We keep losing jobs where an operator wants to change a subsea valve without emptying the whole line, so I'd like us to build our own remotely operated isolation plug for 16 inch pipe. It goes in at the pig trap, the line's own fluid pushes it to the site with no more than 5 bar across it, and there it shuts the line off while people work behind it. There can't be a tether, and nobody may drill the pipe: we command it from outside, through the steel. Expect about six a year.

The pipe is 406.4 mm outside with a 387 mm bore, and it has 5D bends. The first job isolates 70 bar. The tool itself must survive 200 bar of line pressure, since later customers have heavier pipe. I want two barriers, and we must be able to prove both from the pressure between them before anyone opens the line. Once it gets the command it should be set within six minutes, and then hold for three months on one charge. If we lose the signal or the batteries die, it must stay put, and we still need a way to let it go from outside with nothing on board working.

It has to fit a 3.5 m trap, and the vessel's handling gear is good for 800 kg. If it gets stuck we'll drag it back by the tail, so allow 40 kN of pull. Keep the electrics at 24 V and 350 W running, to suit our chargers and test gear.

**Design reasoning**

## What 70 and 200 bar do to a 387 mm plug

The bore's area is π/4 × 387² = 117,600 mm². The end load is 823 kN at 70 bar and 2,350 kN at 200 bar. The pressure stands at the nose and people work behind the tail, so everything must push rearward into the pipe wall.

A 5D bend has a radius of 5 × 406.4 = 2,032 mm. That radius limits the length of every rigid module.

## Choices that shape the train

| Question | Chosen | Rejected, and why |
|---|---|---|
| Holding the end load | Toothed grips on a taper | Rubber friction alone: two bands 47 mm wide at 136 bar and a friction of 0.3 hold about 470 kN of 823 |
| Driving the set | Oil cylinder | Screw with 10 mm lead: 528 kN needs about 1,050 N m at 80% efficiency; the pump needs under 2.3 N m |
| Carrying power and control | Three short trailing modules | Two longer ones: discs 857 mm apart give a 46 mm sag in the bend, and a 344 mm barrel has 21.5 mm |
| Talking through steel | Magnetic field at 22 Hz | 1 kHz: it fades in about 0.5 mm of steel, against 3.4 mm at 22 Hz; the wall is 9.7 mm |

The plug leads and the hydraulic, battery and control modules follow. Holes and slits in the modules' discs let fluid past, so the plug tows them.

## Gripping and sealing in one stroke

The piston rod is fixed to the rear flange. Oil round the rod draws the cylinder and pressure head rearward. The first 50 mm drives the lock bowl under eight grips. The next 38 mm squeezes two seals, 19 mm each.

- **Taper, 20 degrees.** 50 mm of stroke gives 18.2 mm of radial travel, or 15.3 after the links' 8 mm of lost motion. The retracted teeth then lie at 178 mm radius, inside the 180 mm of the hard rims. At 10 degrees they would stand at 186 mm and drag in bends. A 20 degree taper asks for a grip ratio of 0.36 or more, which smooth steel lacks, hence fourteen sharp teeth on each grip.
- **Seals.** At constant volume a 66 mm ring, 360 mm across, shortens to 66 × 44,500 / 60,400 = 49 mm when it fills the bore. I allow each 19 mm of squeeze, and a stop ends the pair's at 44. Garter springs 17 mm thick bridge the 13.5 mm gap outside each rim.
- **Proof.** A floating ported ring between the seals leads to a gauge and a vent valve.
- **Force.** Pressing the rubber to 70 bar takes 60,400 × 7 = 423 kN. A 160 mm bore with an 80 mm rod gives 15,080 × 35 = 528 kN at 350 bar. The rod's thread relief, 61 mm across, sees 181 MPa.

## Pump, batteries and time

A 0.3 cm³ pump at 1,000 rpm moves the cylinder 0.33 mm/s, so 88 mm takes 4.4 minutes. At 350 bar it asks an ideal 1.67 N m; the geared motor gives 2.3. Two 18 Ah packs at about 12 mA of standby last 36 / 0.012 = 3,000 hours.

## Staying set, and letting go with everything dead

A lock valve in the flange traps the set oil on the plug itself, ahead of every hose. Line pressure also drives the bowl tighter. On a fault the pump stops and the valves shut, so it stays set.

Normal release puts 240 bar on the full piston: 482 kN. That beats the line's push below 41 bar, so a mistaken command could loose the plug at the people behind it. The controller refuses to release, by the pump or by the emergency battery's back-up valve, until the gauges ahead and behind both read the line pressure sent with the command to within 2 bar, half a percent of their range. Comparing them with each other is not enough, as a burst line hose alone would make them read alike; a failed gauge then leaves only the release without power. With no power, raising the pipe behind 15 bar over the line ahead shears a trip valve's pin. Pigging uses 5 bar at most, well short of that. That only arms the valve. With 15 bar still across it, a plug freed at once would be thrown forward with 176 kN, and throttling the escaping oil cannot leave time to bring a long pipe level. The valve opens when the pipe behind is let down to within 2 bar of the line, which leaves 24 kN at most, against 59 kN in pigging at 5 bar. The fluid behind then pushes on 20,106 mm², four times the rod's area. Springs help, but cannot release the plug alone. The sides must be held level until it is free, and once the pin has sheared nobody may work behind the plug.

## Getting round a 5D bend

Modules sit 774 mm apart, so a coupling folds up to 2 × asin(387 / 2,032) = 22 degrees; the stops are at 23. An 80 mm ball in bronze seats carries the pull, and a key limits roll.

Unset, the plug's sealing discs stand 455 mm apart. The sag between them is 12.8 mm and the rims have 13.5, which leaves 0.7 mm. Discs 20 mm further apart would put the bowl on the wall.

## Pieces and processes at six a year

No dedicated tooling pays except foundry patterns.

| Pieces | Material | Process and what it asks |
|---|---|---|
| Flange, head, lock bowl, annulus ring | 42CrMo4 | Milled from rounds, tube or ring |
| Cylinder, gland | 42CrMo4, nickel | Turned; cylinder honed |
| Piston rod, ball studs | 420 stainless | Turned, ground, chromed |
| Grips / rails | 16MnCr5 / bronze | Milled; grips case hardened |
| Main seals | Nitrile | Machined from a cured sleeve |
| Discs, nose | Polyurethane | Routed from sheet; nose turned |
| Housings | 42CrMo4; control in non-magnetic 316 | Sand cast, ends milled; generous blends, clamping lugs |
| Manifold, sockets | 316 | Milled and cross drilled; turned |
| Decks | 5052 aluminium | Laser cut |

At 200 bar outside, the 13 mm steel barrel sees 275 MPa at its inner wall. The softer control housing has 22 mm and sees 167 MPa.

Pump, motor, cartridge valves, transducers, packs, connectors and the small seals are bought.

## Hoses, cables and building order

Four armoured hoses and the stroke sensor's cable cross the first coupling in wide bows, with slack beyond a full fold. One power and one CAN cable cross each of the others. Inside, leads to the rear caps have a loop, so a cap can be drawn off and unplugged.

1. Fit piston, springs and head to the cylinder.
2. Slide on the seals, annulus ring and bowl with its grips; bolt on the gland.
3. Fit flange, nut and grip links, then discs and nose.
4. Build each chassis on its front cap, slide it into its housing and close the rear.
5. Join the modules at the ball studs, connect hoses, then fill and bleed with the nose plate off.

For service, the cylinder's filling points lie under the nose plate, and each housing has a test port.

## Check against the brief

| Target | Verdict |
|---|---|
| Isolate 70 bar | To be tested. The seals press on the wall at about 136 bar, some 272 MPa of hoop stress in a 9.7 mm wall, so the pipe's grade must be checked. Just behind, the grips push outward with about 823 / tan 20° = 2,260 kN, before friction on the taper; the wall's stress and the tooth marks there must be worked out before the first job |
| Survive 200 bar | To be tested, once the housings' shoulders, the caps and the plug under 2,350 kN are worked out as the barrels are. Isolating 200 bar needs heavy-walled pipe; its bore is smaller, and the rims have only 0.7 mm to spare in a bend, so the plug's body must be made smaller for it |
| Two provable barriers | To be tested through the annulus gauge |
| 5D bends | To be tested. A round bend leaves 0.7 mm and 1 degree, but only while the soft discs keep the plug centred; gauge oval bends and high weld beads first |
| Push of 5 bar or less | To be tested |
| Command through the wall | To be tested |
| Set in six minutes | To be tested. 4.4 calculated, with a pump that does not leak; it may lose a quarter of its flow, which makes 5.9 before the oil is compressed. The maker must state its flow at 350 bar, and a tighter pump must replace it if the loss is that large |
| Three months | About four, from estimated standby current; to be tested |
| Stays set; releases when dead | To be tested. Release needs about 35 bar or more on both sides, and the oil circuit must be flushed afterwards. In a 70 bar line the pin takes 85 bar behind the plug; the operator must say whether the pipe and the new valve may see that |
| 3.5 m trap | Met: 3.18 m unset |
| 800 kg | Budget 630 kg; the piece-by-piece estimate is 693 kg, over my budget but inside the limit. To be weighed |
| 40 kN pull | To be tested. The sockets' M10 screws see 40,000 / 4 / 58 = 172 MPa in a straight pull, and roughly twice that at full fold |
| 24 V, 350 W | Not shown yet. Running, 13 A at the motor is 312 W, plus 12 W for a valve and a few for the boards. The modem's coil adds only a few more, as nearly all of its 24 VA flows back to the bridge's store in each cycle. That makes some 330 W, but the motor's current must be measured under full load. Starting peaks at 19 A, or 456 W |
| Six a year | Met: stock, sand castings and bought valves |

The trip valve is made to order for its cavity, and neither it nor the controller's lockout has been tried yet. I won't sign the plug off for building until both have worked on the bench: shut with the sides uneven, open with them level.

design.py (build123d, millimetres) builds the pieces and their assembly, and ends with product, the parts list, where each made piece names the folder of its shop programs. Its other words: bodies: what moves as one, the first standing still; joints: a tree, each at 0 in the pose drawn; stops: copies that meet at the end of a range; loops: pins that close a linkage; springs: their two ends; cables: drawn only; order: each copy with the way it comes from, and how far; show: about six seconds of the product at work; stands: false if it is held, hung or bolted down; set: formed after fitting; along: threaded on before the wire is fixed; yearly: how many are made in a year; spec: the ratings, loads, sizes and flows of such a product; drives: what moves each axis. Part 1 of 4:

FILE: design.py
"""Tetherless isolation plug for 16 inch pipe: plug module, hydraulic, battery and control modules.

Round pieces are built about Z, which points toward the nose. Profiles are (radius, z) from rear to
front; a third number chamfers that corner. Grooves are (z, width, radius of the root, radius of the mouth).
"""

from collections import namedtuple
from math import atan2, cos, degrees, hypot, radians, sin, sqrt, tan

from build123d import *


# ---------------------------------------------------------------- shared features

UP, DOWN = (0, 0, 1), (0, 0, -1)
STANDING, HANGING = (Align.CENTER, Align.CENTER, Align.MIN), (Align.CENTER, Align.CENTER, Align.MAX)
COARSE = {3: 0.5, 4: 0.7, 5: 0.8, 6: 1, 8: 1.25, 10: 1.5, 12: 1.75, 16: 2, 24: 3}
CLEARANCE = {3: 3.4, 5: 5.5, 6: 6.6, 8: 9, 10: 11, 12: 13.5, 16: 17.5}
COUNTERBORE = {5: (10, 5.5), 6: (11, 6.5), 8: (15, 8.5), 10: (17, 10.5), 12: (20, 13), 16: (26, 17)}
Holes = namedtuple("Holes", "what points ways d depth pitch seat through")


def polar(r, angle, z=0):
    return r * cos(radians(angle)), r * sin(radians(angle)), z


def around(count, first=0):
    return [first + 360 * k / count for k in range(count)]


def ring_of(count, r, z=0, first=0):
    return [polar(r, a, z) for a in around(count, first)]


def carried(place, plane):
    return Plane(place * plane.location)


def level(spots, z):
    return [(p[0], p[1], z) for p in spots]


def drilled(what, points, way, d, depth, seat=None, through=False, pitch=0):
    """Holes that enter at points. way: one direction, or one for each; seat: a counterbore's (d, depth)."""
    return Holes(what, points, way if isinstance(way, list) else [way] * len(points), d, depth, pitch, seat, through)


def tapped(what, points, way, m, depth, pitch=0, through=False):
    return drilled(what, points, way, m, depth, None, through, pitch or COARSE[m])


def screw_holes(what, points, way, m, depth, sunk=True):
    return drilled(what, points, way, CLEARANCE[m], depth, COUNTERBORE[m] if sunk else None, True)


def core_d(h):
    return round(h.d - h.pitch + 0.001, 1) if h.d != 12 else 10.2


def core_depth(h):
    return h.depth + 3 * h.pitch


def drill_cone(d, small):
    """The length of a twist drill's point between two diameters."""
    return (d - small) / 2 / tan(radians(59))


def cut_holes(*patterns):
    for h in patterns:
        steps = [(h.d, h.depth)]
        if h.seat:
            steps.append(h.seat)
        if h.pitch and not h.through:
            steps.append((core_d(h), core_depth(h)))
        with Locations(*[Plane(p, z_dir=w).location for p, w in zip(h.points, h.ways)]):
            for d, depth in steps:
                Cylinder(d / 2, depth, align=STANDING, mode=Mode.SUBTRACT)


def seats(h, lift=0):
    """Where the heads of what goes into these holes bear, with Z pointing out."""
    sunk = (h.seat[1] if h.seat else 0) - lift
    return [Plane(Vector(p) + Vector(w) * sunk, z_dir=-Vector(w)).location for p, w in zip(h.points, h.ways)]


def chamfered(profile):
    points = []
    for k, (r, z, *size) in enumerate(profile):
        if not size:
            points.append((r, z))
            continue
        for other in profile[k - 1], profile[k + 1]:
            p = Vector(r, z) + (Vector(*other[:2]) - Vector(r, z)).normalized() * size[0]
            points.append((round(p.X, 3), round(p.Y, 3)))
    return points


def sides(*profile):
    """A profile whose first and last points only give the direction of the end faces."""
    return chamfered(profile)[1:-1]


def half_section(outside, inside=None, grooves=()):
    inside = inside or [(0, outside[0][1]), (0, outside[-1][1])]
    with BuildSketch(Plane.XZ) as section:
        Polygon(*outside, *inside[::-1], align=None)
        for z, width, root, mouth in grooves:
            Polygon(*sorted([(root, z), (mouth, z)]), *sorted([(root, z + width), (mouth, z + width)])[::-1], align=None, mode=Mode.SUBTRACT)
    return section.sketch


def tube_sides(d, length, edge, bore=False):
    face = d / 2 + (5 if bore else -5)
    return sides((face, 0), (d / 2, 0, edge), (d / 2, length, edge), (face, length))


CORD, CORD_GROOVE, CORD_DEPTH, CORD_BACKING = 3.5, 4.8, 2.7, 1.4  # static O-rings, their grooves and a back-up ring's width


def o_grooves(d, *starts, backing=0):
    return [(z, CORD_GROOVE + backing, d / 2 - CORD_DEPTH, d / 2) for z in starts]


def middle(groove):
    return groove[0] + groove[1] / 2


# ---------------------------------------------------------------- the train

PIPE_BORE = 387
SEALING_D = 395  # 2% over the bore; drawn free, as out of the pipe
HARD_D, BACKING_D = 356, 360  # the flange, and the rims that back the seals
AXIS_Z = SEALING_D / 2
ROLL = 10
UNSET, OVERTRAVEL = 50, 50  # the stroke, either way from grips at the wall
SQUEEZE, SET_SQUEEZE = 22, 19  # of each seal: at its stop, and when it fills the bore
FOLD, TWIST = 23, 3  # of each coupling; a 5D bend asks 22
PLAY = 0.05

# ---------------------------------------------------------------- discs

GUIDE_T, SEALING_T, THIN_T, THICK_T, DISC_EDGE = 25, 15, 10, 30, 3
DISC_PLAY = 0.5
Bolting = namedtuple("Bolting", "hub count r first")
MODULE_BOLTS = Bolting(180, 16, 108, 11.25)
FLANGE_BOLTS = Bolting(230, 16, 135, 11.25)
HEAD_BOLTS = Bolting(212, 12, 120, 7.5)
Disc = namedtuple("Disc", "d t bolts edge slits bore bypass", defaults=(0, None, None, False))
SLITS, SLIT_W, SLIT_L = 8, 8, 36
# The plug's sealing discs stand close in, and the discs beyond them step down, so that its seals clear the inside of a 5D bend
WEAR_D, PLUG_GUIDE_D, PLUG_SPACER_D, END_D, END_EDGE = 382, 378, 370, 364, 5
HEAD_COLLAR_D = 300
# The trailing modules do not seal: fluid passes under their spacer discs and through the slits of their support discs
BYPASS_D, BYPASS_R, BYPASS_FIRST, BYPASS_CHANNEL = 14, 150, 15, 5
DISCS = {
    "Module guide disc": Disc(PIPE_BORE, GUIDE_T, MODULE_BOLTS, DISC_EDGE, bypass=True),
    "Module sealing disc": Disc(SEALING_D, SEALING_T, MODULE_BOLTS, bypass=True),
    "Module spacer disc": Disc(310, THIN_T, MODULE_BOLTS),
    "Module support disc": Disc(360, THIN_T, MODULE_BOLTS, 0, BYPASS_FIRST),
    "Flange guide disc": Disc(END_D, THICK_T, FLANGE_BOLTS, END_EDGE),
    "Flange sealing disc": Disc(SEALING_D, THIN_T, FLANGE_BOLTS),
    "Flange spacer disc": Disc(PLUG_SPACER_D, THICK_T, FLANGE_BOLTS),
    "Wear disc": Disc(WEAR_D, GUIDE_T, FLANGE_BOLTS, DISC_EDGE, 22.5),
    "Head guide disc": Disc(PLUG_GUIDE_D, GUIDE_T, HEAD_BOLTS, DISC_EDGE),
    "Head sealing disc": Disc(SEALING_D, THIN_T, None, bore=HEAD_COLLAR_D),
    "Head spacer disc": Disc(PLUG_SPACER_D, THICK_T, HEAD_BOLTS),
    "Head end disc": Disc(END_D, THICK_T, HEAD_BOLTS, END_EDGE),
}
RING_T = 10
# Where the pack bolts run into tapped holes, the ring stops on a step of the hub, with the pack pinched
HUB_STEP, PINCH = 6.5, 1.5  # the pinch is drawn into the outer disc alone
CLAMP_RINGS = {
    "Module clamp ring": Disc(250, RING_T, MODULE_BOLTS),
    "Flange clamp ring": Disc(310, RING_T, FLANGE_BOLTS, bore=FLANGE_BOLTS.hub - HUB_STEP),
    "Head clamp ring": Disc(320, RING_T, HEAD_BOLTS, bore=HEAD_BOLTS.hub - HUB_STEP),
    "Cap clamp ring": Disc(250, RING_T, MODULE_BOLTS, bore=MODULE_BOLTS.hub - HUB_STEP),
}
PLUG_PACK = GUIDE_T + 2 * THIN_T + 2 * THICK_T
REAR_PACK = GUIDE_T + SEALING_T + THIN_T
FRONT_PACK = GUIDE_T + 2 * SEALING_T + THIN_T


def bolt_spots(bolts, z):
    return ring_of(bolts.count, bolts.r, z, bolts.first)


def disc_bore(size):
    return (size.bore or size.bolts.hub) + DISC_PLAY


def disc_holes(size):
    bolts = [screw_holes("bolt holes", bolt_spots(size.bolts, size.t), DOWN, 12, size.t, sunk=False)] if size.bolts else []
    return bolts + [drilled("bypass holes", ring_of(SLITS, BYPASS_R, size.t, BYPASS_FIRST), DOWN, BYPASS_D, size.t, through=True)] * size.bypass


def make_disc(name):
    size = (DISCS | CLAMP_RINGS)[name]
    with BuildPart() as disc:
        Cylinder(size.d / 2, size.t, align=STANDING)
        if size.edge:
            chamfer(disc.edges().filter_by(GeomType.CIRCLE), size.edge)
        Hole(disc_bore(size) / 2)
        cut_holes(*disc_holes(size))
        if size.slits is not None:
            with BuildSketch():
                with PolarLocations(size.d / 2, SLITS, size.slits):
                    SlotOverall(2 * SLIT_L, SLIT_W)
            extrude(amount=size.t, mode=Mode.SUBTRACT)
    return disc.part


def make_module_spacer_disc():
    r = DISCS["Module spacer disc"].d / 2
    with BuildPart() as disc:
        add(make_disc("Module spacer disc"))
        with BuildSketch():
            with PolarLocations(r, SLITS, BYPASS_FIRST):
                SlotCenterToCenter(2 * (r - BYPASS_R), BYPASS_D)
        extrude(amount=BYPASS_CHANNEL, mode=Mode.SUBTRACT)
    return disc.part


# ---------------------------------------------------------------- plug module: stations along the pipe

FLANGE_T, GRIP_L, SEAL_W, ANNULUS_W, HEAD_T = 22, 140, 66, 26, 26
BOWL_L, GLAND_FLANGE = 104, 28
GARTER_SEAT = 3  # the chamfer of each backing rim, on which a garter spring lies when the seal is set
X_PACK = -GUIDE_T
X_FLANGE = X_PACK + PLUG_PACK + FLANGE_T
X_BOWL = X_FLANGE + OVERTRAVEL
X_CYLINDER = X_BOWL + GLAND_FLANGE
X_SECONDARY = X_BOWL + BOWL_L
X_ANNULUS = X_SECONDARY + SEAL_W
X_PRIMARY = X_ANNULUS + ANNULUS_W
X_HEAD = X_PRIMARY + SEAL_W
X_FRONT_PACK = X_HEAD + HEAD_T
X_CAGE = X_FRONT_PACK + PLUG_PACK - PINCH + RING_T

# The setting cylinder, its passages and its springs
BORE, ROD_D, MANDREL_D, TAIL_D, TAIL_L = 160, 80, 270, 220, 68
CYLINDER_L = X_HEAD - X_CYLINDER
FRONT_BORE, RAMP_L, RAMP_END = BORE + 3, 5.5, CYLINDER_L - 32.5  # opened over a 15 degree ramp, so that the piston seals go in clear of the unset port
SPIGOT_D, HEAD_SPIGOT_D, SPIGOT_NOSE_D, SPIGOT_NOSE_L = BORE - 0.1, FRONT_BORE - 0.1, 148, 10
GLAND_D, GLAND_L, HEAD_SPIGOT, PISTON_L = 236, 68, 34, 60
WAY_R, WAY_D, OIL_BAR = 95, 10.5, 350
SET_WAY, UNSET_WAY, ANNULUS_WAY, LINE_WAY = WAYS = [202.5, 292.5, 22.5, 112.5]
TUBE_D, TUBE_BORE, TUBE_L = 10, 4, 163
PORT_M, PORT_PITCH, PORT_DEPTH, PORT_BORE = 10, 1, 12, 6  # M10 x 1 ports to ISO 9974
PORT_CUTTER, PORT_W, PORT_REACH = 50, 5, 68  # a keyseat from the bore breaks into the passage
SIDE_PORTS = [(SET_WAY, GLAND_L - GLAND_FLANGE - 8), (UNSET_WAY, CYLINDER_L - HEAD_SPIGOT + 3)]
SPRINGS, SPRING_R, SPRING_D, SPRING_WIRE, SPRING_COILS, SPRING_FREE = 8, 48, 28, 4, 32, 290
PISTON_POCKET, HEAD_POCKET = 35, 130
SPRING_L = PISTON_POCKET + OVERTRAVEL + HEAD_POCKET
SENSOR_ANGLE = 142.5
GLAND_BOLT_SPOTS, HEAD_BOLT_SPOTS = ring_of(12, WAY_R, 0, 7.5), ring_of(12, 120, 0, 22.5)
WAY_SPOTS = [polar(WAY_R, a) for a in WAYS]


def port(what, points, way):
    return tapped(what, points, way, PORT_M, PORT_DEPTH, PORT_PITCH)


# Cartridge cavities, M16 x 1.5. Each gallery enters above a 30 degree lead-in, so that no seal crosses a hole that it could touch
UPPER, MIDDLE, LOWER, GALLERY_D = 17, 31, 45, 7
MOUTH_BORE, LAND_BORES, LAND_L, LEAD_IN_ANGLE = 14.5, (13, 11.5), 5, 30
CAVITY_STEPS = [z + GALLERY_D / 2 + 1 for z in (UPPER, MIDDLE, LOWER)]
Cavities = namedtuple("Cavities", "threads mouths lands")


def cavities(two_way, three_way, z):
    points = level([*two_way, *three_way], z)
    return Cavities(tapped("cartridge cavities", points, UP, 16, 12, 1.5), drilled("cartridge cavities", points, UP, MOUTH_BORE, CAVITY_STEPS[0]),
                    [drilled("first sealing lands", points, UP, LAND_BORES[0], CAVITY_STEPS[1]), drilled("second sealing lands", level(three_way, z), UP, LAND_BORES[1], CAVITY_STEPS[2])])


def cut_lead_ins(h, above, depth=0):
    """The cone from the diameter above into each of these holes."""
    with Locations(*seats(h, -depth)):
        Cone(h.d / 2, above / 2, (above - h.d) / 2 / tan(radians(LEAD_IN_ANGLE)), align=HANGING, mode=Mode.SUBTRACT)


def cut_cavities(c):
    cut_holes(c.threads, c.mouths, *c.lands)
    for land, above, depth in zip(c.lands, (MOUTH_BORE, *LAND_BORES), CAVITY_STEPS):
        cut_lead_ins(land, above, depth)


def gallery_plugs(*galleries):
    return tapped("gallery plugs", [p for g in galleries for p in g.points], [w for g in galleries for w in g.ways], 8, 10, 1)


LIFTING_ANGLES = around(2, -5)  # the bowl and the head each have lifting holes in the rim, blanked by screws


def lifting_holes(z):
    return tapped("lifting holes", [polar(BACKING_D / 2, a, z) for a in LIFTING_ANGLES], [polar(-1, a) for a in LIFTING_ANGLES], 8, 18)


CYLINDER_OUT = sides((0, 0), (TAIL_D / 2, 0, 1), (TAIL_D / 2, TAIL_L), (MANDREL_D / 2, TAIL_L, 3), (MANDREL_D / 2, CYLINDER_L, 1), (0, CYLINDER_L))
CYLINDER_IN = [(BORE / 2 + 1.5, 0), (BORE / 2, 4), (BORE / 2, RAMP_END - RAMP_L), (FRONT_BORE / 2, RAMP_END), (FRONT_BORE / 2, CYLINDER_L - 3.5), (FRONT_BORE / 2 + 1.2, CYLINDER_L)]
BACK_UP_D, BACK_UP_T, TUBE_RING_ROOM = 13.2, 1.2, 2.7  # each tube's O-ring lies between two back-up rings
TUBE_WAYS = drilled("passages and tube seal seats", WAY_SPOTS, UP, WAY_D, CYLINDER_L / 2 + 1, (13.3, TUBE_RING_ROOM + 2 * BACK_UP_T))
WIDE_WAY_D, TUBE_GUIDE_L = 16, 18  # the oil flows back round the tube to its side port
HEAD_WAYS = drilled("passages", level(WAY_SPOTS, CYLINDER_L), DOWN, WIDE_WAY_D, CYLINDER_L - TUBE_GUIDE_L)
WAY_PLUG = tapped("annulus passage plug", [polar(WAY_R, ANNULUS_WAY, CYLINDER_L)], DOWN, 18, 14, 1.5)
NOSE_WAYS = [SET_WAY, UNSET_WAY, LINE_WAY]  # these go on through the head
# A sleeve bridges the joint at each, with an O-ring in a closed groove at either end: it is tight from inside and from outside
SEAL_SLEEVE_D, SEAL_SLEEVE_BORE, SEAL_SLEEVE_L, SLEEVE_SEAT_L, SLEEVE_MOUTH = 18, 10, 27.8, 14, 19.5
SLEEVE_RING, SLEEVE_GROOVE_W, SLEEVE_ROOT_D, SLEEVE_LAND, SLEEVE_WAIST_D = (14.5, 2), 2.7, 14.9, 2.5, 17
CYLINDER_SLEEVE_SEATS = drilled("seal sleeve seats", [polar(WAY_R, a, CYLINDER_L) for a in NOSE_WAYS], DOWN, SEAL_SLEEVE_D, SLEEVE_SEAT_L)
SEAL_SLEEVE_OUT = tube_sides(SEAL_SLEEVE_D - PLAY, SEAL_SLEEVE_L, 0.5)
SLEEVE_GROOVES = [(z, SLEEVE_GROOVE_W, SLEEVE_ROOT_D / 2, SEAL_SLEEVE_D / 2) for z in (SLEEVE_LAND, SEAL_SLEEVE_L - SLEEVE_LAND - SLEEVE_GROOVE_W)]
SLEEVE_END_L = 2 * SLEEVE_LAND + SLEEVE_GROOVE_W
SLEEVE_WAIST = (SLEEVE_END_L, SEAL_SLEEVE_L - 2 * SLEEVE_END_L, SLEEVE_WAIST_D / 2, SEAL_SLEEVE_D / 2)  # lets it tilt between seats that are a little out of line
DOWEL_SPOT, DOWEL_D, DOWEL_L, DOWEL_SUNK = polar(WAY_R, 67.5), 10, 24, 14
DOWEL_ROOM = DOWEL_L - DOWEL_SUNK + 0.2  # the blind holes in the head and the gland shut the dowels in
CYLINDER_DOWEL = drilled("head dowel", level([DOWEL_SPOT], CYLINDER_L), DOWN, DOWEL_D, DOWEL_SUNK)
TAIL_DOWEL = drilled("gland dowel", [polar(WAY_R, 262.5)], UP, DOWEL_D, DOWEL_SUNK)
FEATHER_W, FEATHER_H, FEATHER_L, FEATHER_SEAT, FEATHER_ANGLE = 20, 12, 63, 7.5, 52.5  # slides in the bowl and keeps torque off the tubes; DIN 6885 form C
FEATHER_PLANE = Plane(polar(TAIL_D / 2 - FEATHER_SEAT, FEATHER_ANGLE, TAIL_L / 2), x_dir=UP, z_dir=polar(1, FEATHER_ANGLE))
FEATHER_TAP = tapped("key screw", [tuple(FEATHER_PLANE.origin)], polar(-1, FEATHER_ANGLE), 6, 8.5)
CYLINDER_REAR_TAPS = tapped("gland screws", GLAND_BOLT_SPOTS, UP, 16, 22)
CYLINDER_FRONT_TAPS = tapped("head screws", level(HEAD_BOLT_SPOTS, CYLINDER_L), DOWN, 16, 25)
ANNULUS_LAND = 2  # at each end of the ring's groove, which stays over the port through the whole squeeze
ANNULUS_PORT = drilled("annulus port", [polar(MANDREL_D / 2, ANNULUS_WAY, X_PRIMARY - X_CYLINDER - ANNULUS_LAND)], polar(-1, ANNULUS_WAY), 3, (MANDREL_D - WIDE_WAY_D) / 2 - WAY_R + 2)


def make_cylinder():
    with BuildPart() as cylinder:
        revolve(half_section(CYLINDER_OUT, CYLINDER_IN), Axis.Z)
        with BuildSketch(FEATHER_PLANE):
            SlotOverall(FEATHER_L, FEATHER_W)
        extrude(amount=FEATHER_H, mode=Mode.SUBTRACT)
        cut_holes(TUBE_WAYS, HEAD_WAYS, WAY_PLUG, CYLINDER_SLEEVE_SEATS, CYLINDER_DOWEL, TAIL_DOWEL, FEATHER_TAP, CYLINDER_REAR_TAPS, CYLINDER_FRONT_TAPS, ANNULUS_PORT)
        cut_lead_ins(CYLINDER_SLEEVE_SEATS, SLEEVE_MOUTH)
        with Locations(*level(WAY_SPOTS, TUBE_GUIDE_L)):
            Cone(WAY_D / 2, WIDE_WAY_D / 2, drill_cone(WIDE_WAY_D, WAY_D), align=HANGING, mode=Mode.SUBTRACT)
        with Locations(*[polar(PORT_REACH, angle, z) for angle, z in SIDE_PORTS]):
            Cylinder(PORT_CUTTER / 2, PORT_W, align=STANDING, mode=Mode.SUBTRACT)
    return cylinder.part


def make_seal_sleeve():
    with BuildPart() as sleeve:
        revolve(half_section(SEAL_SLEEVE_OUT, [(SEAL_SLEEVE_BORE / 2, 0), (SEAL_SLEEVE_BORE / 2, SEAL_SLEEVE_L)], [*SLEEVE_GROOVES, SLEEVE_WAIST]), Axis.Z)
    return sleeve.part


GLAND_OUT = sides((0, 0), (GLAND_D / 2, 0, 1), (GLAND_D / 2, GLAND_FLANGE, 1), (SPIGOT_D / 2, GLAND_FLANGE), (SPIGOT_D / 2, GLAND_L - SPIGOT_NOSE_L, 1),
                  (SPIGOT_NOSE_D / 2, GLAND_L - SPIGOT_NOSE_L), (SPIGOT_NOSE_D / 2, GLAND_L, 1), (0, GLAND_L))
GLAND_BORE = ROD_D + 0.4
GLAND_IN = tube_sides(GLAND_BORE, GLAND_L, 0.5, bore=True)
GLAND_GROOVES = o_grooves(SPIGOT_D, 34, 45, backing=CORD_BACKING)
GUIDE_W, GUIDE_WALL, GUIDE_GAP = 15, 1.5, 3
ROD_SEAL, PISTON_SEAL, WIPER = (80, 95, 10), (140, 160, 12), (80, 88, 6)
WIPER_GROOVE = (3, WIPER[2] + 0.2, WIPER[1] / 2, ROD_D / 2)
ROD_GUIDE_GROOVE = (13, GUIDE_W + 0.2, ROD_D / 2 + GUIDE_WALL, ROD_D / 2)
ROD_SEAL_GROOVES = [(z, ROD_SEAL[2] + 1, ROD_SEAL[1] / 2, ROD_D / 2) for z in (32, 49)]  # back to back: one cup faces the pipeline, one the oil
GLAND_SCREWS = screw_holes("gland screws", GLAND_BOLT_SPOTS, UP, 16, GLAND_FLANGE)
GLAND_TUBE_HOLES, TUBE_LEAD_IN = drilled("tube holes", WAY_SPOTS, UP, TUBE_D + 0.3, GLAND_FLANGE, through=True), 1
GLAND_DOWEL = drilled("dowel", level(TAIL_DOWEL.points, GLAND_FLANGE), DOWN, DOWEL_D + PLAY, DOWEL_ROOM)
GLAND_SENSOR_TAP = tapped("sensor core", [polar(WAY_R, SENSOR_ANGLE)], UP, 5, 10)


def make_gland():
    with BuildPart() as gland:
        revolve(half_section(GLAND_OUT, GLAND_IN, [*GLAND_GROOVES, WIPER_GROOVE, ROD_GUIDE_GROOVE, *ROD_SEAL_GROOVES]), Axis.Z)
        cut_holes(GLAND_SCREWS, GLAND_TUBE_HOLES, GLAND_DOWEL, GLAND_SENSOR_TAP)
        with Locations(*WAY_SPOTS):
            Cone(GLAND_TUBE_HOLES.d / 2 + TUBE_LEAD_IN, GLAND_TUBE_HOLES.d / 2, TUBE_LEAD_IN, align=STANDING, mode=Mode.SUBTRACT)
    return gland.part


HEAD_COLLAR, HEAD_STOP = HEAD_T + 2 * THIN_T, HEAD_T + PLUG_PACK - PINCH  # the collar inside the sealing discs carries the rim past the screw holes
HEAD_HUB_END, HEAD_PILOT_D = HEAD_T + PLUG_PACK + RING_T + 5, HEAD_BOLTS.hub - HUB_STEP
HEAD_GROOVES = o_grooves(HEAD_SPIGOT_D, -21, -11, backing=CORD_BACKING)
HEAD_OUT = sides((0, -HEAD_SPIGOT), (SPIGOT_NOSE_D / 2, -HEAD_SPIGOT, 1), (SPIGOT_NOSE_D / 2, SPIGOT_NOSE_L - HEAD_SPIGOT), (HEAD_SPIGOT_D / 2, SPIGOT_NOSE_L - HEAD_SPIGOT, 1),
                 (HEAD_SPIGOT_D / 2, 0), (BACKING_D / 2, 0, GARTER_SEAT), (BACKING_D / 2, HEAD_T, 1), (HEAD_COLLAR_D / 2, HEAD_T), (HEAD_COLLAR_D / 2, HEAD_COLLAR, 1), (HEAD_BOLTS.hub / 2, HEAD_COLLAR),
                 (HEAD_BOLTS.hub / 2, HEAD_STOP), (HEAD_PILOT_D / 2, HEAD_STOP), (HEAD_PILOT_D / 2, HEAD_HUB_END, 1), (0, HEAD_HUB_END))
HEAD_DISH_D, HEAD_DISH = 160, 40  # lightens the hub
HEAD_SCREWS = screw_holes("head screws", level(HEAD_BOLT_SPOTS, HEAD_COLLAR), DOWN, 16, HEAD_COLLAR)
HEAD_PACK_TAPS = tapped("cage screws", bolt_spots(HEAD_BOLTS, HEAD_COLLAR), DOWN, 12, 24)
HEAD_POCKETS = drilled("spring pockets", ring_of(SPRINGS, SPRING_R, -HEAD_SPIGOT), UP, SPRING_D + 2, HEAD_POCKET)
HEAD_DOWEL = drilled("dowel", [DOWEL_SPOT], UP, DOWEL_D + 0.2, DOWEL_ROOM)
HEAD_SLEEVE_SEATS = CYLINDER_SLEEVE_SEATS._replace(points=level(CYLINDER_SLEEVE_SEATS.points, 0), ways=[UP] * len(NOSE_WAYS))
NOSE_PORT_R, LINE_FILL_R = 90, 64
NOSE_PORTS = port("ports for two test couplings and the line isolator", [polar(NOSE_PORT_R, a, HEAD_HUB_END) for a in NOSE_WAYS], DOWN)
NOSE_WAYS_FRONT = drilled("passages", NOSE_PORTS.points, DOWN, 6.5, HEAD_HUB_END / 2 + 1)
NOSE_WAYS_REAR = NOSE_WAYS_FRONT._replace(points=level(NOSE_PORTS.points, 0), ways=[UP] * len(NOSE_WAYS))
# The line gauge's oil leg is filled at a third test coupling, in the floor of the dish
LINE_FILL_PORT = port("port for the line leg's test coupling", [polar(LINE_FILL_R, LINE_WAY, HEAD_HUB_END - HEAD_DISH)], DOWN)
LINE_FILL_WAY = drilled("filling gallery", [polar(HEAD_BOLTS.hub / 2, LINE_WAY, HEAD_HUB_END - HEAD_DISH - core_depth(LINE_FILL_PORT))], polar(-1, LINE_WAY), 5, HEAD_BOLTS.hub / 2 - LINE_FILL_R)
LINE_FILL_PLUG, HEAD_LIFTING = gallery_plugs(LINE_FILL_WAY), lifting_holes(HEAD_T / 2)


def make_pressure_head():
    with BuildPart() as head:
        revolve(half_section(HEAD_OUT, None, HEAD_GROOVES), Axis.Z)
        with Locations((0, 0, HEAD_HUB_END)):
            Cylinder(HEAD_DISH_D / 2, HEAD_DISH, align=HANGING, mode=Mode.SUBTRACT)
        cut_holes(HEAD_SCREWS, HEAD_PACK_TAPS, HEAD_POCKETS, HEAD_DOWEL, HEAD_SLEEVE_SEATS, NOSE_PORTS, NOSE_WAYS_FRONT, NOSE_WAYS_REAR, LINE_FILL_PORT, LINE_FILL_WAY, LINE_FILL_PLUG, HEAD_LIFTING)
        cut_lead_ins(HEAD_SLEEVE_SEATS, SLEEVE_MOUTH)
    return head.part


# The couplings
BALL_D, NECK_D, SHANK_D, COLLAR_D, STUD_REACH, SHANK_L = 80, 36, 44, 52, 65, 32
SOCKET_D, SEAT_D, SEAT_L, SEAT_MOUTH = 124, 94, 26, 62.5
SOCKET_RELIEF_D, SOCKET_FLOOR, SOCKET_BACK, PILOT_D, PILOT_L = 66, 42, 62, 60, 4
RETAINER_PILOT, RETAINER_END = 3, 42
KEY_M, KEY_L, KEY_SLOT_W, KEY_SLOT_FLOOR = 10, 25, 14, 30
SOCKET_SPOTS = ring_of(4, 19, 0, 45)
RETAINER_SPOTS = ring_of(12, 54.5, 0, 15)

# The trailing modules
MODULE_PITCH, X_HYDRAULIC, FRONT_PACK_Z = 774, -706, 470
CAP_FACE = FRONT_PACK_Z + FRONT_PACK + RING_T
BOSS_D, BOSS_END = 76, CAP_FACE + 32
BALL_Z = BOSS_END + STUD_REACH

# Piston, rod and nut
X_ROD = X_HYDRAULIC + BALL_Z + SOCKET_BACK
FLANGE_WEB, FLANGE_RECESS_D = 28, 128
ROD_SHOULDER = X_FLANGE - X_ROD
ROD_SEAT = ROD_SHOULDER - FLANGE_WEB
PISTON_Z = X_BOWL + GLAND_L + UNSET - X_ROD
ROD_L = PISTON_Z + PISTON_L
ROD_M, ROD_PITCH, ROD_THREAD_Z, ROD_SHANK_D, ROD_RELIEF = 64, 2, 6, 66, 5
PISTON_D = BORE - 0.4
ROD_OUT = sides((0, 0), (PILOT_D / 2, 0, 1), (PILOT_D / 2, ROD_THREAD_Z), (ROD_M / 2, ROD_THREAD_Z, 1.5), (ROD_M / 2, ROD_SEAT + 2), (ROD_SHANK_D / 2 - PLAY, ROD_SEAT + 2, 0.5),
                (ROD_SHANK_D / 2 - PLAY, ROD_SHOULDER), (ROD_D / 2, ROD_SHOULDER, 1.5), (ROD_D / 2, PISTON_Z), (PISTON_D / 2, PISTON_Z, 1), (PISTON_D / 2, ROD_L, 1), (0, ROD_L))
ROD_RELIEF_GROOVE = (ROD_SEAT + 2 - ROD_RELIEF, ROD_RELIEF, ROD_M / 2 - 1.5, ROD_M / 2)
PISTON_SEAL_GROOVES = [(PISTON_Z + z, PISTON_SEAL[2] + 1, PISTON_SEAL[0] / 2, BORE / 2) for z in (5, 42)]
PISTON_GUIDE_GROOVE = (PISTON_Z + 22.4, GUIDE_W + 0.2, BORE / 2 - GUIDE_WALL, BORE / 2)
ROD_KEY_W, ROD_KEY_H, ROD_KEY_L, ROD_KEY_SEAT = 8, 7, 22, 4  # parallel key to DIN 6885
ROD_KEY_PLANE = Plane((ROD_SHANK_D / 2 - ROD_KEY_SEAT, 0, ROD_SHOULDER - FLANGE_WEB / 2 + 1), x_dir=UP, z_dir=(1, 0, 0))
ROD_TAPS = tapped("socket screws", SOCKET_SPOTS, UP, 10, 19)
PISTON_POCKETS = drilled("spring pockets", ring_of(SPRINGS, SPRING_R, ROD_L), DOWN, SPRING_D + 2, PISTON_POCKET)
NUT_D, NUT_L, NUT_HOLES_R, NUT_LOCK_L = 104, 68, 42, 20
NUT_OUT, NUT_IN = tube_sides(NUT_D, NUT_L, 1), tube_sides(ROD_M, NUT_L, 0.5, bore=True)
NUT_PIN_HOLES = drilled("pin spanner holes", ring_of(4, NUT_HOLES_R, 0, 45), UP, 10, 14)
NUT_LOCK_WAY = drilled("way to the locking screw", [polar(NUT_HOLES_R, 180)], UP, CLEARANCE[8], NUT_L - NUT_LOCK_L)
NUT_LOCK = tapped("locking screw", level(NUT_LOCK_WAY.points, NUT_L), DOWN, 8, NUT_LOCK_L, through=True)


def make_piston_rod():
    with BuildPart() as rod:
        revolve(half_section(ROD_OUT, None, [ROD_RELIEF_GROOVE, *PISTON_SEAL_GROOVES, PISTON_GUIDE_GROOVE]), Axis.Z)
        with BuildSketch(ROD_KEY_PLANE):
            SlotOverall(ROD_KEY_L, ROD_KEY_W)
        extrude(amount=ROD_KEY_H, mode=Mode.SUBTRACT)
        cut_holes(ROD_TAPS, PISTON_POCKETS)
    return rod.part


def make_rod_nut():
    with BuildPart() as nut:
        revolve(half_section(NUT_OUT, NUT_IN), Axis.Z)
        cut_holes(NUT_PIN_HOLES, NUT_LOCK_WAY, NUT_LOCK)
    return nut.part


# A reamed pilot squares each tube in the flange, and its tip is screwed down on a copper ring
TUBE_FLOOR, TUBE_PILOT_L, TUBE_TIP_D, TUBE_TIP_L, TUBE_THREAD_END, COPPER_RING = 25, 10, 8.6, 4, 15, (8.9, 5.2, 1)
TUBE_OUT = sides((0, 0), (TUBE_TIP_D / 2, 0, 0.2), (TUBE_TIP_D / 2, TUBE_TIP_L - 0.7), (TUBE_D / 2, TUBE_TIP_L), (TUBE_D / 2, TUBE_L, 0.8), (0, TUBE_L))
TUBE_FLATS, TUBE_FLATS_Z, TUBE_FLATS_L = 8, TUBE_FLOOR + 2, 10  # for the spanner


def make_transfer_tube():
    with BuildPart() as tube:
        revolve(half_section(TUBE_OUT, [(TUBE_BORE / 2, 0), (TUBE_BORE / 2, TUBE_L)]), Axis.Z)
        with Locations((0, 0, TUBE_FLATS_Z)), PolarLocations(TUBE_FLATS / 2, 2):
            Box(TUBE_D, TUBE_D, TUBE_FLATS_L, align=(Align.MIN, Align.CENTER, Align.MIN), mode=Mode.SUBTRACT)
    return tube.part


def make_return_spring():
    with BuildPart() as spring:
        Cylinder(SPRING_D / 2, SPRING_L, align=STANDING)
        Hole(SPRING_D / 2 - SPRING_WIRE)
    return spring.part


# Grips, bowl and flange
GRIPS, TAPER, GRIP_GAP = 8, 20, 17
SLOPE = tan(radians(TAPER))
FLAT_R = 143  # of the bowl's flats at its rear face
FLAT = Plane((FLAT_R, 0, 0), x_dir=(sin(radians(TAPER)), 0, cos(radians(TAPER))), z_dir=(cos(radians(TAPER)), 0, -sin(radians(TAPER))))
GRIP_SOLE = carried(Pos(0, 0, OVERTRAVEL - PLAY), FLAT).offset(PLAY)
LANDS, LAND_GAP, LAND_DEPTH = (24, 42, 54), 10, 5
TOOTH_PITCH, TOOTH_ANGLE = 9, 76  # one-way teeth with sharp crests, steep side to the rear
TOOTH_DEPTH = TOOTH_PITCH / tan(radians(TOOTH_ANGLE))
LAND_STARTS = [sum(LANDS[:k]) + k * LAND_GAP for k in range(len(LANDS))]
TEETH = [start + z for start, land in zip(LAND_STARTS, LANDS) for z in range(0, land, TOOTH_PITCH)]
NOTCH_W, NOTCH_L = 14, 24
RAIL_W, RAIL_H, RAIL_FOOT, RAIL_L, RAIL_START, RAIL_ANGLE, RAIL_PLAY = 16, 8, 3, 78, 4, 60, 0.3
RAIL_SCREW_X = (26, 64)
LOST_MOTION = 8  # line pressure can drive the bowl this much further under the grips, with the oil shut in and no load on the links
LINK_R, LINK_D, LINK_L, LINK_HEAD, LINK_K, LINK_M, LINK_THREAD, LINK_NECK = 158, 20, FLANGE_T + LOST_MOTION, 30, 14, 16, 22, (13, 4)  # shoulder screw to ISO 7379
LINK_SLOT_R, LINK_SLOT_W = LINK_R - UNSET * SLOPE - 0.5, LINK_D + 0.4  # a slot that runs in from the flange's rim
LINK_WINDOW_R, LINK_WINDOW_W, LINK_MOUTH_W = LINK_R + OVERTRAVEL * SLOPE, LINK_HEAD + 1, 16  # the head's room in the wear disc, open at its rim
GRIP_TAP = tapped("link screw", [(LINK_R, 0, 0)], UP, LINK_M, LINK_THREAD + 3)
RAIL_SCREWS = screw_holes("rail screws", [(x, 0, RAIL_H) for x in RAIL_SCREW_X], DOWN, 6, RAIL_H + RAIL_FOOT)
RAIL_TAPS = tapped("rail screws", [(RAIL_START + x, 0, -RAIL_FOOT) for x in RAIL_SCREW_X], DOWN, 6, 13)
RAIL_GROOVE_END = RAIL_START + RAIL_L + RAIL_W / 2


def flare(height):
    return height / tan(radians(RAIL_ANGLE))


def dovetail(plane, width, height, foot):
    right = [(width / 2, -foot), (width / 2, 0), (width / 2 + flare(height), height)]
    with BuildSketch(Plane(plane.origin, x_dir=plane.y_dir, z_dir=plane.x_dir)) as section:
        Polygon(*right, *[(-x, y) for x, y in right[::-1]], align=None)
    return section.sketch


def make_grip():
    r, half = PIPE_BORE / 2, radians(180 / GRIPS)
    apex = GRIP_GAP / 2 / sin(half)
    teeth = []
    for start, land in zip(LAND_STARTS, LANDS):
        teeth += [(r - LAND_DEPTH, start - LAND_GAP), (r - LAND_DEPTH, start)] * (start > 0)
        for z in range(0, land, TOOTH_PITCH):
            flank = min(TOOTH_PITCH, land - z)
            teeth += [(r, start + z), (r - TOOTH_DEPTH * flank / TOOTH_PITCH, start + z + flank)]
    with BuildPart() as grip:
        revolve(half_section(teeth, [(100, 0), (100, GRIP_L)]).rotate(Axis.Z, -90), Axis.Z, 180)
        with BuildSketch():
            Polygon((apex, 0), (apex + r, -r * tan(half)), (apex + r, r * tan(half)), align=None)
        extrude(amount=GRIP_L, mode=Mode.INTERSECT)
        split(bisect_by=GRIP_SOLE)
        extrude(dovetail(GRIP_SOLE, RAIL_W + RAIL_PLAY, RAIL_H + RAIL_PLAY, RAIL_FOOT), GRIP_L, both=True, mode=Mode.SUBTRACT)
        with Locations((r, 0, GRIP_L)):
            Box(100, NOTCH_W, NOTCH_L, align=HANGING, mode=Mode.SUBTRACT)
        cut_holes(GRIP_TAP)
    return grip.part


def make_wear_disc():
    with BuildPart() as disc:
        add(make_disc("Wear disc"))
        with BuildSketch():
            with PolarLocations((LINK_SLOT_R + LINK_WINDOW_R) / 2, GRIPS):
                SlotCenterToCenter(LINK_WINDOW_R - LINK_SLOT_R, LINK_WINDOW_W)
            with PolarLocations(WEAR_D / 2, GRIPS):
                Rectangle(LINK_WINDOW_W, LINK_MOUTH_W)
        extrude(amount=GUIDE_T, mode=Mode.SUBTRACT)
    return disc.part


def make_grip_rail():
    with BuildPart() as rail:
        extrude(dovetail(Plane.XY, RAIL_W, RAIL_H, RAIL_FOOT), RAIL_L, dir=(1, 0, 0))
        cut_holes(RAIL_SCREWS)
    return rail.part


BOWL_PLAY = 0.4
BOWL_STEP = GLAND_FLANGE + TAIL_L - 2 * SQUEEZE
BOWL_OUT = [(BACKING_D / 2, 0), (BACKING_D / 2, BOWL_L - GARTER_SEAT), (BACKING_D / 2 - GARTER_SEAT, BOWL_L)]
BOWL_IN = sides((150, 0), (GLAND_D / 2 + 1, 0, 1), (GLAND_D / 2 + 1, GLAND_FLANGE), ((TAIL_D + BOWL_PLAY) / 2, GLAND_FLANGE), ((TAIL_D + BOWL_PLAY) / 2, BOWL_STEP, 1),
                ((MANDREL_D + BOWL_PLAY) / 2, BOWL_STEP), ((MANDREL_D + BOWL_PLAY) / 2, BOWL_L, 1), (150, BOWL_L))
VENT_SPOTS, VENT_D, VENT_BORE, VENT_WEB = ring_of(GRIPS, 127.5, 0, 22.5), 14, 6.6, (14, 40)  # for the room ahead of the bowl's step
KEYWAY_W, KEYWAY_R = FEATHER_W + 0.2, TAIL_D / 2 - FEATHER_SEAT + FEATHER_H + 0.5  # its flanks end at that radius
VENT_CONE = drill_cone(VENT_D, VENT_BORE)
VENT = [(VENT_D / 2, 0), (VENT_D / 2, VENT_WEB[0]), (VENT_BORE / 2, VENT_WEB[0] + VENT_CONE), (VENT_BORE / 2, VENT_WEB[1] - VENT_CONE), (VENT_D / 2, VENT_WEB[1]), (VENT_D / 2, BOWL_STEP)]
BOWL_LIFTING = lifting_holes(BOWL_L - 10)


def make_lock_bowl():
    with BuildPart() as bowl:
        revolve(half_section(BOWL_OUT, BOWL_IN), Axis.Z)
        for angle in around(GRIPS):
            flat = carried(Rot(0, 0, angle), FLAT)
            split(bisect_by=flat, keep=Keep.BOTTOM)
            with BuildSketch(flat):
                SlotCenterToCenter(2 * RAIL_GROOVE_END, RAIL_W + 0.1)
            extrude(amount=-RAIL_FOOT, mode=Mode.SUBTRACT)
            with Locations(flat.location):
                cut_holes(RAIL_TAPS)
        with BuildSketch():
            SlotCenterToCenter(2 * KEYWAY_R, KEYWAY_W, rotation=FEATHER_ANGLE)
            split(bisect_by=Plane((0, 0, 0), z_dir=polar(1, FEATHER_ANGLE)))
        extrude(amount=BOWL_STEP, mode=Mode.SUBTRACT)
        for x, y, _ in VENT_SPOTS:
            revolve(Pos(x, y) * half_section(VENT), Axis((x, y, 0), UP), mode=Mode.SUBTRACT)
        cut_holes(BOWL_LIFTING)
    return bowl.part


FLANGE_REAR, FLANGE_STOP, FLANGE_PILOT_D = -(FLANGE_T + PLUG_PACK + RING_T), PINCH - FLANGE_T - PLUG_PACK, FLANGE_BOLTS.hub - HUB_STEP
FLANGE_OUT = sides((0, FLANGE_REAR), (FLANGE_PILOT_D / 2, FLANGE_REAR, 1), (FLANGE_PILOT_D / 2, FLANGE_STOP), (FLANGE_BOLTS.hub / 2, FLANGE_STOP), (FLANGE_BOLTS.hub / 2, -FLANGE_T),
                   (HARD_D / 2, -FLANGE_T, 1), (HARD_D / 2, 0, 1), (0, 0))
FLANGE_IN = sides((99, FLANGE_REAR), (FLANGE_RECESS_D / 2, FLANGE_REAR, 1), (FLANGE_RECESS_D / 2, -FLANGE_WEB), (ROD_SHANK_D / 2, -FLANGE_WEB), (ROD_SHANK_D / 2, 0, 0.5), (99, 0))
FLANGE_KEYWAY, FLANGE_KEYWAY_W = ROD_SHANK_D / 2 - ROD_KEY_SEAT + ROD_KEY_H + 0.3, ROD_KEY_W + PLAY
FLANGE_PACK_TAPS = tapped("pack bolts", bolt_spots(FLANGE_BOLTS, 0), DOWN, 12, FLANGE_T, through=True)
TUBE_PORTS, HOSE_PORTS = tapped("tube ports", WAY_SPOTS, DOWN, PORT_M, TUBE_FLOOR - 3 * PORT_PITCH, PORT_PITCH), port("hose ports", level(WAY_SPOTS, FLANGE_REAR), UP)
TUBE_PILOTS = drilled("tube pilots", WAY_SPOTS, DOWN, TUBE_D + PLAY, TUBE_PILOT_L)
FLANGE_WAYS_FRONT = drilled("passages", TUBE_PORTS.points, DOWN, 5, 56)
FLANGE_WAYS_REAR = drilled("passages", HOSE_PORTS.points[1:], UP, PORT_BORE + 2, 84)
# The lock valve sits between the set and the unset way, and shuts the oil in on the plug itself
LOCK_ANGLE, LOCK_DEPTH, CHORD_START, LOCK_NOTCH_W, LOCK_NOTCH_H = (SET_WAY + UNSET_WAY) / 2, 82, 60, 12, 22
LOCK_CAVITY = cavities([], [polar(WAY_R, LOCK_ANGLE)], FLANGE_REAR)
LOCK_WAYS = [drilled("set hose to the lock valve", HOSE_PORTS.points[:1], UP, PORT_BORE + 2, MIDDLE + GALLERY_D / 2),
             drilled("nose of the lock valve", LOCK_CAVITY.threads.points, UP, PORT_BORE + 2, LOCK_DEPTH + GALLERY_D / 2)]


def chord(what, angle, depth):
    """A gallery from the side of the hub, through the way at this angle, to the lock valve."""
    way, valve = [Vector(polar(WAY_R, a, FLANGE_REAR + depth)) for a in (angle, LOCK_ANGLE)]
    along = (valve - way).normalized()
    return drilled(what, [tuple((way + valve) / 2 - along * CHORD_START)], tuple(along), GALLERY_D, CHORD_START + (valve - way).length / 2)


LOCK_GALLERIES = [chord("unset line pilots the lock valve", UNSET_WAY, UPPER), chord("set hose to the lock valve", SET_WAY, MIDDLE), chord("lock valve to the set tube", SET_WAY, LOCK_DEPTH)]
LOCK_PLUGS = gallery_plugs(*LOCK_GALLERIES)
# Each gallery starts on the floor of a milled notch, square to it and open to the outside of the hub
LOCK_NOTCHES = [Plane(p, x_dir=Vector(p[:2]) - Vector(w) * Vector(p).dot(Vector(w)), z_dir=-Vector(w)) for p, w in zip(LOCK_PLUGS.points, LOCK_PLUGS.ways)]
SENSOR_TAP = tapped("stroke sensor", [polar(WAY_R, SENSOR_ANGLE, FLANGE_REAR)], UP, 18, 14, 1.5)
FLOW_HOLES = drilled("flow holes", [polar(WAY_R, a) for a in (45, 90, 180, 315)], DOWN, 16, -FLANGE_REAR, through=True)  # let water out from under the grips
SENSOR_BORE = drilled("stroke sensor", SENSOR_TAP.points, UP, 16.5, -FLANGE_REAR, through=True)


def make_actuator_flange():
    with BuildPart() as flange:
        revolve(half_section(FLANGE_OUT, FLANGE_IN), Axis.Z)
        Box(FLANGE_KEYWAY, FLANGE_KEYWAY_W, FLANGE_WEB, align=(Align.MIN, Align.CENTER, Align.MAX), mode=Mode.SUBTRACT)
        with BuildSketch():
            with PolarLocations(HARD_D / 2, GRIPS):
                SlotCenterToCenter(HARD_D - 2 * LINK_SLOT_R, LINK_SLOT_W)
        extrude(amount=-FLANGE_T, mode=Mode.SUBTRACT)
        cut_holes(FLANGE_PACK_TAPS, TUBE_PORTS, TUBE_PILOTS, HOSE_PORTS, FLANGE_WAYS_FRONT, FLANGE_WAYS_REAR, SENSOR_TAP, SENSOR_BORE, FLOW_HOLES)
        cut_cavities(LOCK_CAVITY)
        with BuildSketch(*LOCK_NOTCHES):
            SlotCenterPoint((LOCK_NOTCH_W, 0), (0, 0), LOCK_NOTCH_W)
        extrude(amount=LOCK_NOTCH_H, mode=Mode.SUBTRACT)
        cut_holes(*LOCK_WAYS, *LOCK_GALLERIES, LOCK_PLUGS)
    return flange.part


# Seals
# Set, the rubber presses on the wall with twice the line's pressure: the pipe's own wall limits each job, 70 bar in this line
SEAL_D = BACKING_D  # drawn free: the squeeze swells it to the bore
SEAL_BORE, SEAL_LEAD_IN = MANDREL_D - 2, 2  # stretched onto the mandrel over its chamfer
# Anti-extrusion springs in the outer corners, thicker than the 13.5 gap to the wall; 32 of rubber lies between them, and 22 when set
GARTER_D, GARTER_CORNER = 17, 8
ANNULUS_BORE = MANDREL_D + 0.5

ANNULUS_OUT, ANNULUS_IN = tube_sides(BACKING_D, ANNULUS_W, GARTER_SEAT), tube_sides(ANNULUS_BORE, ANNULUS_W, 0.5, bore=True)
ANNULUS_GROOVE = (ANNULUS_LAND, ANNULUS_W - 2 * ANNULUS_LAND, ANNULUS_BORE / 2 + 2, MANDREL_D / 2)
ANNULUS_HOLES = drilled("ports", ring_of(4, BACKING_D / 2, ANNULUS_W / 2, 45), ring_of(4, -1, 0, 45), 6, (BACKING_D - MANDREL_D) / 2, through=True)


def make_main_seal():
    with BuildPart() as seal:
        with BuildSketch(Plane.XZ):
            Polygon((SEAL_D / 2, 0), (SEAL_D / 2, SEAL_W), *tube_sides(SEAL_BORE, SEAL_W, SEAL_LEAD_IN, bore=True)[::-1], align=None)
            with Locations((SEAL_D / 2, 0), (SEAL_D / 2, SEAL_W)):
                RectangleRounded(2 * GARTER_D, 2 * GARTER_D, GARTER_CORNER, mode=Mode.SUBTRACT)
        revolve(axis=Axis.Z)
    return seal.part


def make_garter_spring():
    """The spring in its rubber jacket, which fills the seal's rebate and gives it a round shoulder. Z = 0 at the seal's end."""
    with BuildPart() as garter:
        with BuildSketch(Plane.XZ) as section:
            with Locations((SEAL_D / 2, 0)):
                Rectangle(GARTER_D, GARTER_D, align=(Align.MAX, Align.MIN))
            fillet([section.vertices().sort_by_distance(corner)[0] for corner in ((SEAL_D / 2, 0), (SEAL_D / 2 - GARTER_D, GARTER_D))], GARTER_CORNER)
        revolve(axis=Axis.Z)
    return garter.part


def make_annulus_ring():
    with BuildPart() as ring:
        revolve(half_section(ANNULUS_OUT, ANNULUS_IN, [ANNULUS_GROOVE]), Axis.Z)
        cut_holes(ANNULUS_HOLES)
    return ring.part


# Cage and nose
CAGE_D, CAGE_L, CAGE_BORE, CAGE_FLOOR, CAGE_SLOT_W = 280, 90, HEAD_BOLTS.hub + 0.4, 17, 32
X_NOSE = X_CAGE + CAGE_L
CAGE_OUT, CAGE_IN = tube_sides(CAGE_D, CAGE_L, 1), tube_sides(CAGE_BORE, CAGE_L, 1, bore=True)
CAGE_SCREWS = screw_holes("cage screws", bolt_spots(HEAD_BOLTS, CAGE_FLOOR), DOWN, 12, CAGE_FLOOR, sunk=False)
POST_SPOTS = ring_of(4, 121, 0, 22.5)
CAGE_TAPS = tapped("nose plate screws", level(POST_SPOTS, CAGE_L), DOWN, 8, 16)
PLATE_D, PLATE_T, PLATE_PILOT = 264, 15, 3
STRAINER_D, STRAINER_WALL, STRAINER_L = HEAD_BOLTS.hub, 2, CAGE_L - PLATE_PILOT  # it stands on the clamp ring, as the cage does
STRAINER_HOLES = drilled("inlets", ring_of(12, STRAINER_D / 2, 67, HEAD_BOLTS.first), ring_of(12, -1, 0, HEAD_BOLTS.first), 6, STRAINER_WALL + 1, through=True)
NOSE_L, NOSE_SKIRT, NOSE_TIP_D, NOSE_BORE = 183, 20, 192, 150
FLUTES, FLUTE_FIRST, FLUTE_Z, FLUTE_FLOOR, FLUTE_W, FLUTE_TIP_W, FLUTE_CORNER = 8, -5, 67, 101, 42, 28, 4
FLUTE_OUTLINE = [(FLUTE_Z, -FLUTE_W / 2), (NOSE_L, -FLUTE_TIP_W / 2), (NOSE_L, FLUTE_TIP_W / 2), (FLUTE_Z, FLUTE_W / 2)]
FLUTE_PLANE = Plane((FLUTE_FLOOR, 0, 0), x_dir=UP, z_dir=(1, 0, 0))
NOSE_SPOTS = ring_of(FLUTES, 112, 0, FLUTE_FIRST)
NOSE_OUT = [(CAGE_D / 2 - 1, 0), (CAGE_D / 2, 1), (CAGE_D / 2, NOSE_SKIRT), (NOSE_TIP_D / 2, NOSE_L - 3), (NOSE_TIP_D / 2 - 3, NOSE_L)]
NOSE_IN = sides((150, 0), (PLATE_D / 2 + 0.2, 0, 1), (PLATE_D / 2 + 0.2, PLATE_T), (NOSE_BORE / 2, PLATE_T), (NOSE_BORE / 2, NOSE_L, 3), (150, NOSE_L))
NOSE_SCREWS = drilled("nose screws", level(NOSE_SPOTS, FLUTE_Z), DOWN, 9, FLUTE_Z - PLATE_T, (17, 26), True)
PLATE_OUT = sides((0, -PLATE_PILOT), (STRAINER_D / 2, -PLATE_PILOT, 0.5), (STRAINER_D / 2, 0), (PLATE_D / 2, 0, 0.5), (PLATE_D / 2, PLATE_T, 1), (0, PLATE_T))
PLATE_SCREWS = screw_holes("nose plate screws", level(POST_SPOTS, PLATE_T), DOWN, 8, PLATE_T)
PLATE_TAPS = tapped("nose screws", level(NOSE_SPOTS, PLATE_T), DOWN, 8, PLATE_T, through=True)


def make_cage():
    with BuildPart() as cage:
        revolve(half_section(CAGE_OUT, CAGE_IN), Axis.Z)
        with Locations((0, 0, CAGE_FLOOR)), PolarLocations(HEAD_BOLTS.r, HEAD_BOLTS.count, HEAD_BOLTS.first):
            Box(CAGE_D - CAGE_BORE, CAGE_SLOT_W, CAGE_L, align=STANDING, mode=Mode.SUBTRACT)
        cut_holes(CAGE_SCREWS, CAGE_TAPS)
    return cage.part


def make_strainer():
    with BuildPart() as strainer:
        Cylinder(STRAINER_D / 2, STRAINER_L, align=STANDING)
        Hole(STRAINER_D / 2 - STRAINER_WALL)
        cut_holes(STRAINER_HOLES)
    return strainer.part


def make_nose_plate():
    with BuildPart() as plate:
        revolve(half_section(PLATE_OUT), Axis.Z)
        cut_holes(PLATE_SCREWS, PLATE_TAPS)
    return plate.part


def make_nose():
    with BuildPart() as nose:
        revolve(half_section(NOSE_OUT, NOSE_IN), Axis.Z)
        with BuildSketch(*[carried(Rot(0, 0, angle), FLUTE_PLANE) for angle in around(FLUTES, FLUTE_FIRST)]) as flute:
            Polygon(*FLUTE_OUTLINE, align=None)
            fillet(flute.vertices().group_by(Axis.X)[0], FLUTE_CORNER)
        extrude(amount=CAGE_D / 2 - FLUTE_FLOOR, mode=Mode.SUBTRACT)
        cut_holes(NOSE_SCREWS)
    return nose.part


# ---------------------------------------------------------------- couplings: Z = 0 at the ball's centre

SOCKET_LIP = -SEAT_L - RETAINER_PILOT
SOCKET_END = SOCKET_BACK + PILOT_L
SOCKET_OUT = sides((0, SOCKET_LIP), (SOCKET_D / 2, SOCKET_LIP, 0.5), (SOCKET_D / 2, SOCKET_FLOOR), (SOCKET_D / 2 - 14, SOCKET_END), (0, SOCKET_END))
SOCKET_CUP = sides((99, SOCKET_LIP), (SEAT_D / 2, SOCKET_LIP, 1), (SEAT_D / 2, SEAT_L), (SOCKET_RELIEF_D / 2, SEAT_L), (SOCKET_RELIEF_D / 2, SOCKET_FLOOR), (0, SOCKET_FLOOR))
SOCKET_PILOT = sides((0, SOCKET_BACK), (PILOT_D / 2 + 0.05, SOCKET_BACK), (PILOT_D / 2 + 0.05, SOCKET_END, 0.5), (99, SOCKET_END))
SOCKET_SCREWS = screw_holes("socket screws", level(SOCKET_SPOTS, SOCKET_FLOOR), UP, 10, SOCKET_BACK - SOCKET_FLOOR)
SOCKET_TAPS = tapped("retainer screws", level(RETAINER_SPOTS, SOCKET_LIP), UP, 6, 13)
KEY_TAP = tapped("roll key", [(0, SOCKET_D / 2, 0)], (0, -1, 0), KEY_M, (SOCKET_D - SEAT_D) / 2 + 0.5, through=True)._replace(seat=(17, 1.5))
SEAT_R, SEAT_NOTCH = BALL_D / 2 + 0.04, KEY_M + 1
SEAT_OUT = tube_sides(SEAT_D - 0.06, SEAT_L, 1)
SEAT_RIM = sqrt(SEAT_R**2 - (SEAT_MOUTH / 2) ** 2)


def stop_r(z):
    """The cone on which the stud's neck lies when the coupling is fully folded."""
    return round(-z * tan(radians(FOLD)) + NECK_D / 2 / cos(radians(FOLD)) + 0.03, 2)


RETAINER_OUT = sides((0, -RETAINER_END), (SOCKET_D / 2, -RETAINER_END, 1), (SOCKET_D / 2, SOCKET_LIP, 0.5), (SEAT_D / 2 - 0.05, SOCKET_LIP), (SEAT_D / 2 - 0.05, -SEAT_L, 0.5), (0, -SEAT_L))
RETAINER_IN = [(stop_r(z), z) for z in (-RETAINER_END, -SEAT_L)]
RETAINER_SCREWS = screw_holes("retainer screws", level(RETAINER_SPOTS, -RETAINER_END), UP, 6, RETAINER_END + SOCKET_LIP)
STUD_END, BALL_FLAT, COLLAR_L = -STUD_REACH - SHANK_L, 38, 3
NECK_Z = -sqrt(BALL_D**2 - NECK_D**2) / 2
BALL_FLAT_R = sqrt(BALL_D**2 / 4 - BALL_FLAT**2)
STUD_OUT = sides((0, STUD_END), (SHANK_D / 2 - 0.05, STUD_END, 1), (SHANK_D / 2 - 0.05, -STUD_REACH), (COLLAR_D / 2, -STUD_REACH, 0.5), (COLLAR_D / 2, -STUD_REACH + COLLAR_L), (0, 0))
STUD_NECK = [(NECK_D / 2, -STUD_REACH + COLLAR_L + (COLLAR_D - NECK_D) / 2), (NECK_D / 2, NECK_Z)]
STUD_HOLE = drilled("cross bolt", [(0, SHANK_D / 2, STUD_END + SHANK_L / 2)], (0, -1, 0), 16.2, SHANK_D, through=True)


def make_socket():
    with BuildPart() as socket:
        revolve(half_section(SOCKET_OUT, [*SOCKET_CUP, (0, SOCKET_FLOOR), (0, SOCKET_BACK), *SOCKET_PILOT]), Axis.Z)
        cut_holes(SOCKET_SCREWS, SOCKET_TAPS, KEY_TAP)
    return socket.part


def make_ball_seat():
    with BuildPart() as seat:
        revolve(half_section(SEAT_OUT, [(SEAT_MOUTH / 2, 0), (SEAT_MOUTH / 2, SEAT_L)]), Axis.Z)
        Sphere(SEAT_R, mode=Mode.SUBTRACT)
        Box(SEAT_NOTCH, SEAT_D, SEAT_NOTCH, align=(Align.CENTER, Align.MIN, Align.CENTER), mode=Mode.SUBTRACT)
    return seat.part


def make_retainer():
    with BuildPart() as retainer:
        revolve(half_section(RETAINER_OUT, RETAINER_IN), Axis.Z)
        cut_holes(RETAINER_SCREWS)
    return retainer.part


def make_ball_stud():
    with BuildPart() as stud:
        with BuildSketch(Plane.XZ):
            with BuildLine():
                Polyline((BALL_FLAT_R, BALL_FLAT), (0, BALL_FLAT), (0, STUD_END), *STUD_OUT, *STUD_NECK)
                ThreePointArc(STUD_NECK[-1], (BALL_D / 2, 0), (BALL_FLAT_R, BALL_FLAT))
            make_face()
        revolve(axis=Axis.Z)
        with Locations((0, KEY_SLOT_FLOOR, 0)):
            Box(KEY_SLOT_W, BALL_D, BALL_D, align=(Align.CENTER, Align.MIN, Align.CENTER), mode=Mode.SUBTRACT)
        cut_holes(STUD_HOLE)
    return stud.part


# ---------------------------------------------------------------- housings and caps: Z = 0 at the rear guide disc

BARREL_D, BOTTLE_NECK_D, PACK_FLANGE_D, PACK_FLANGE_T = 344, 170, 250, 14
PACK_FLANGE_EDGE = 0.5
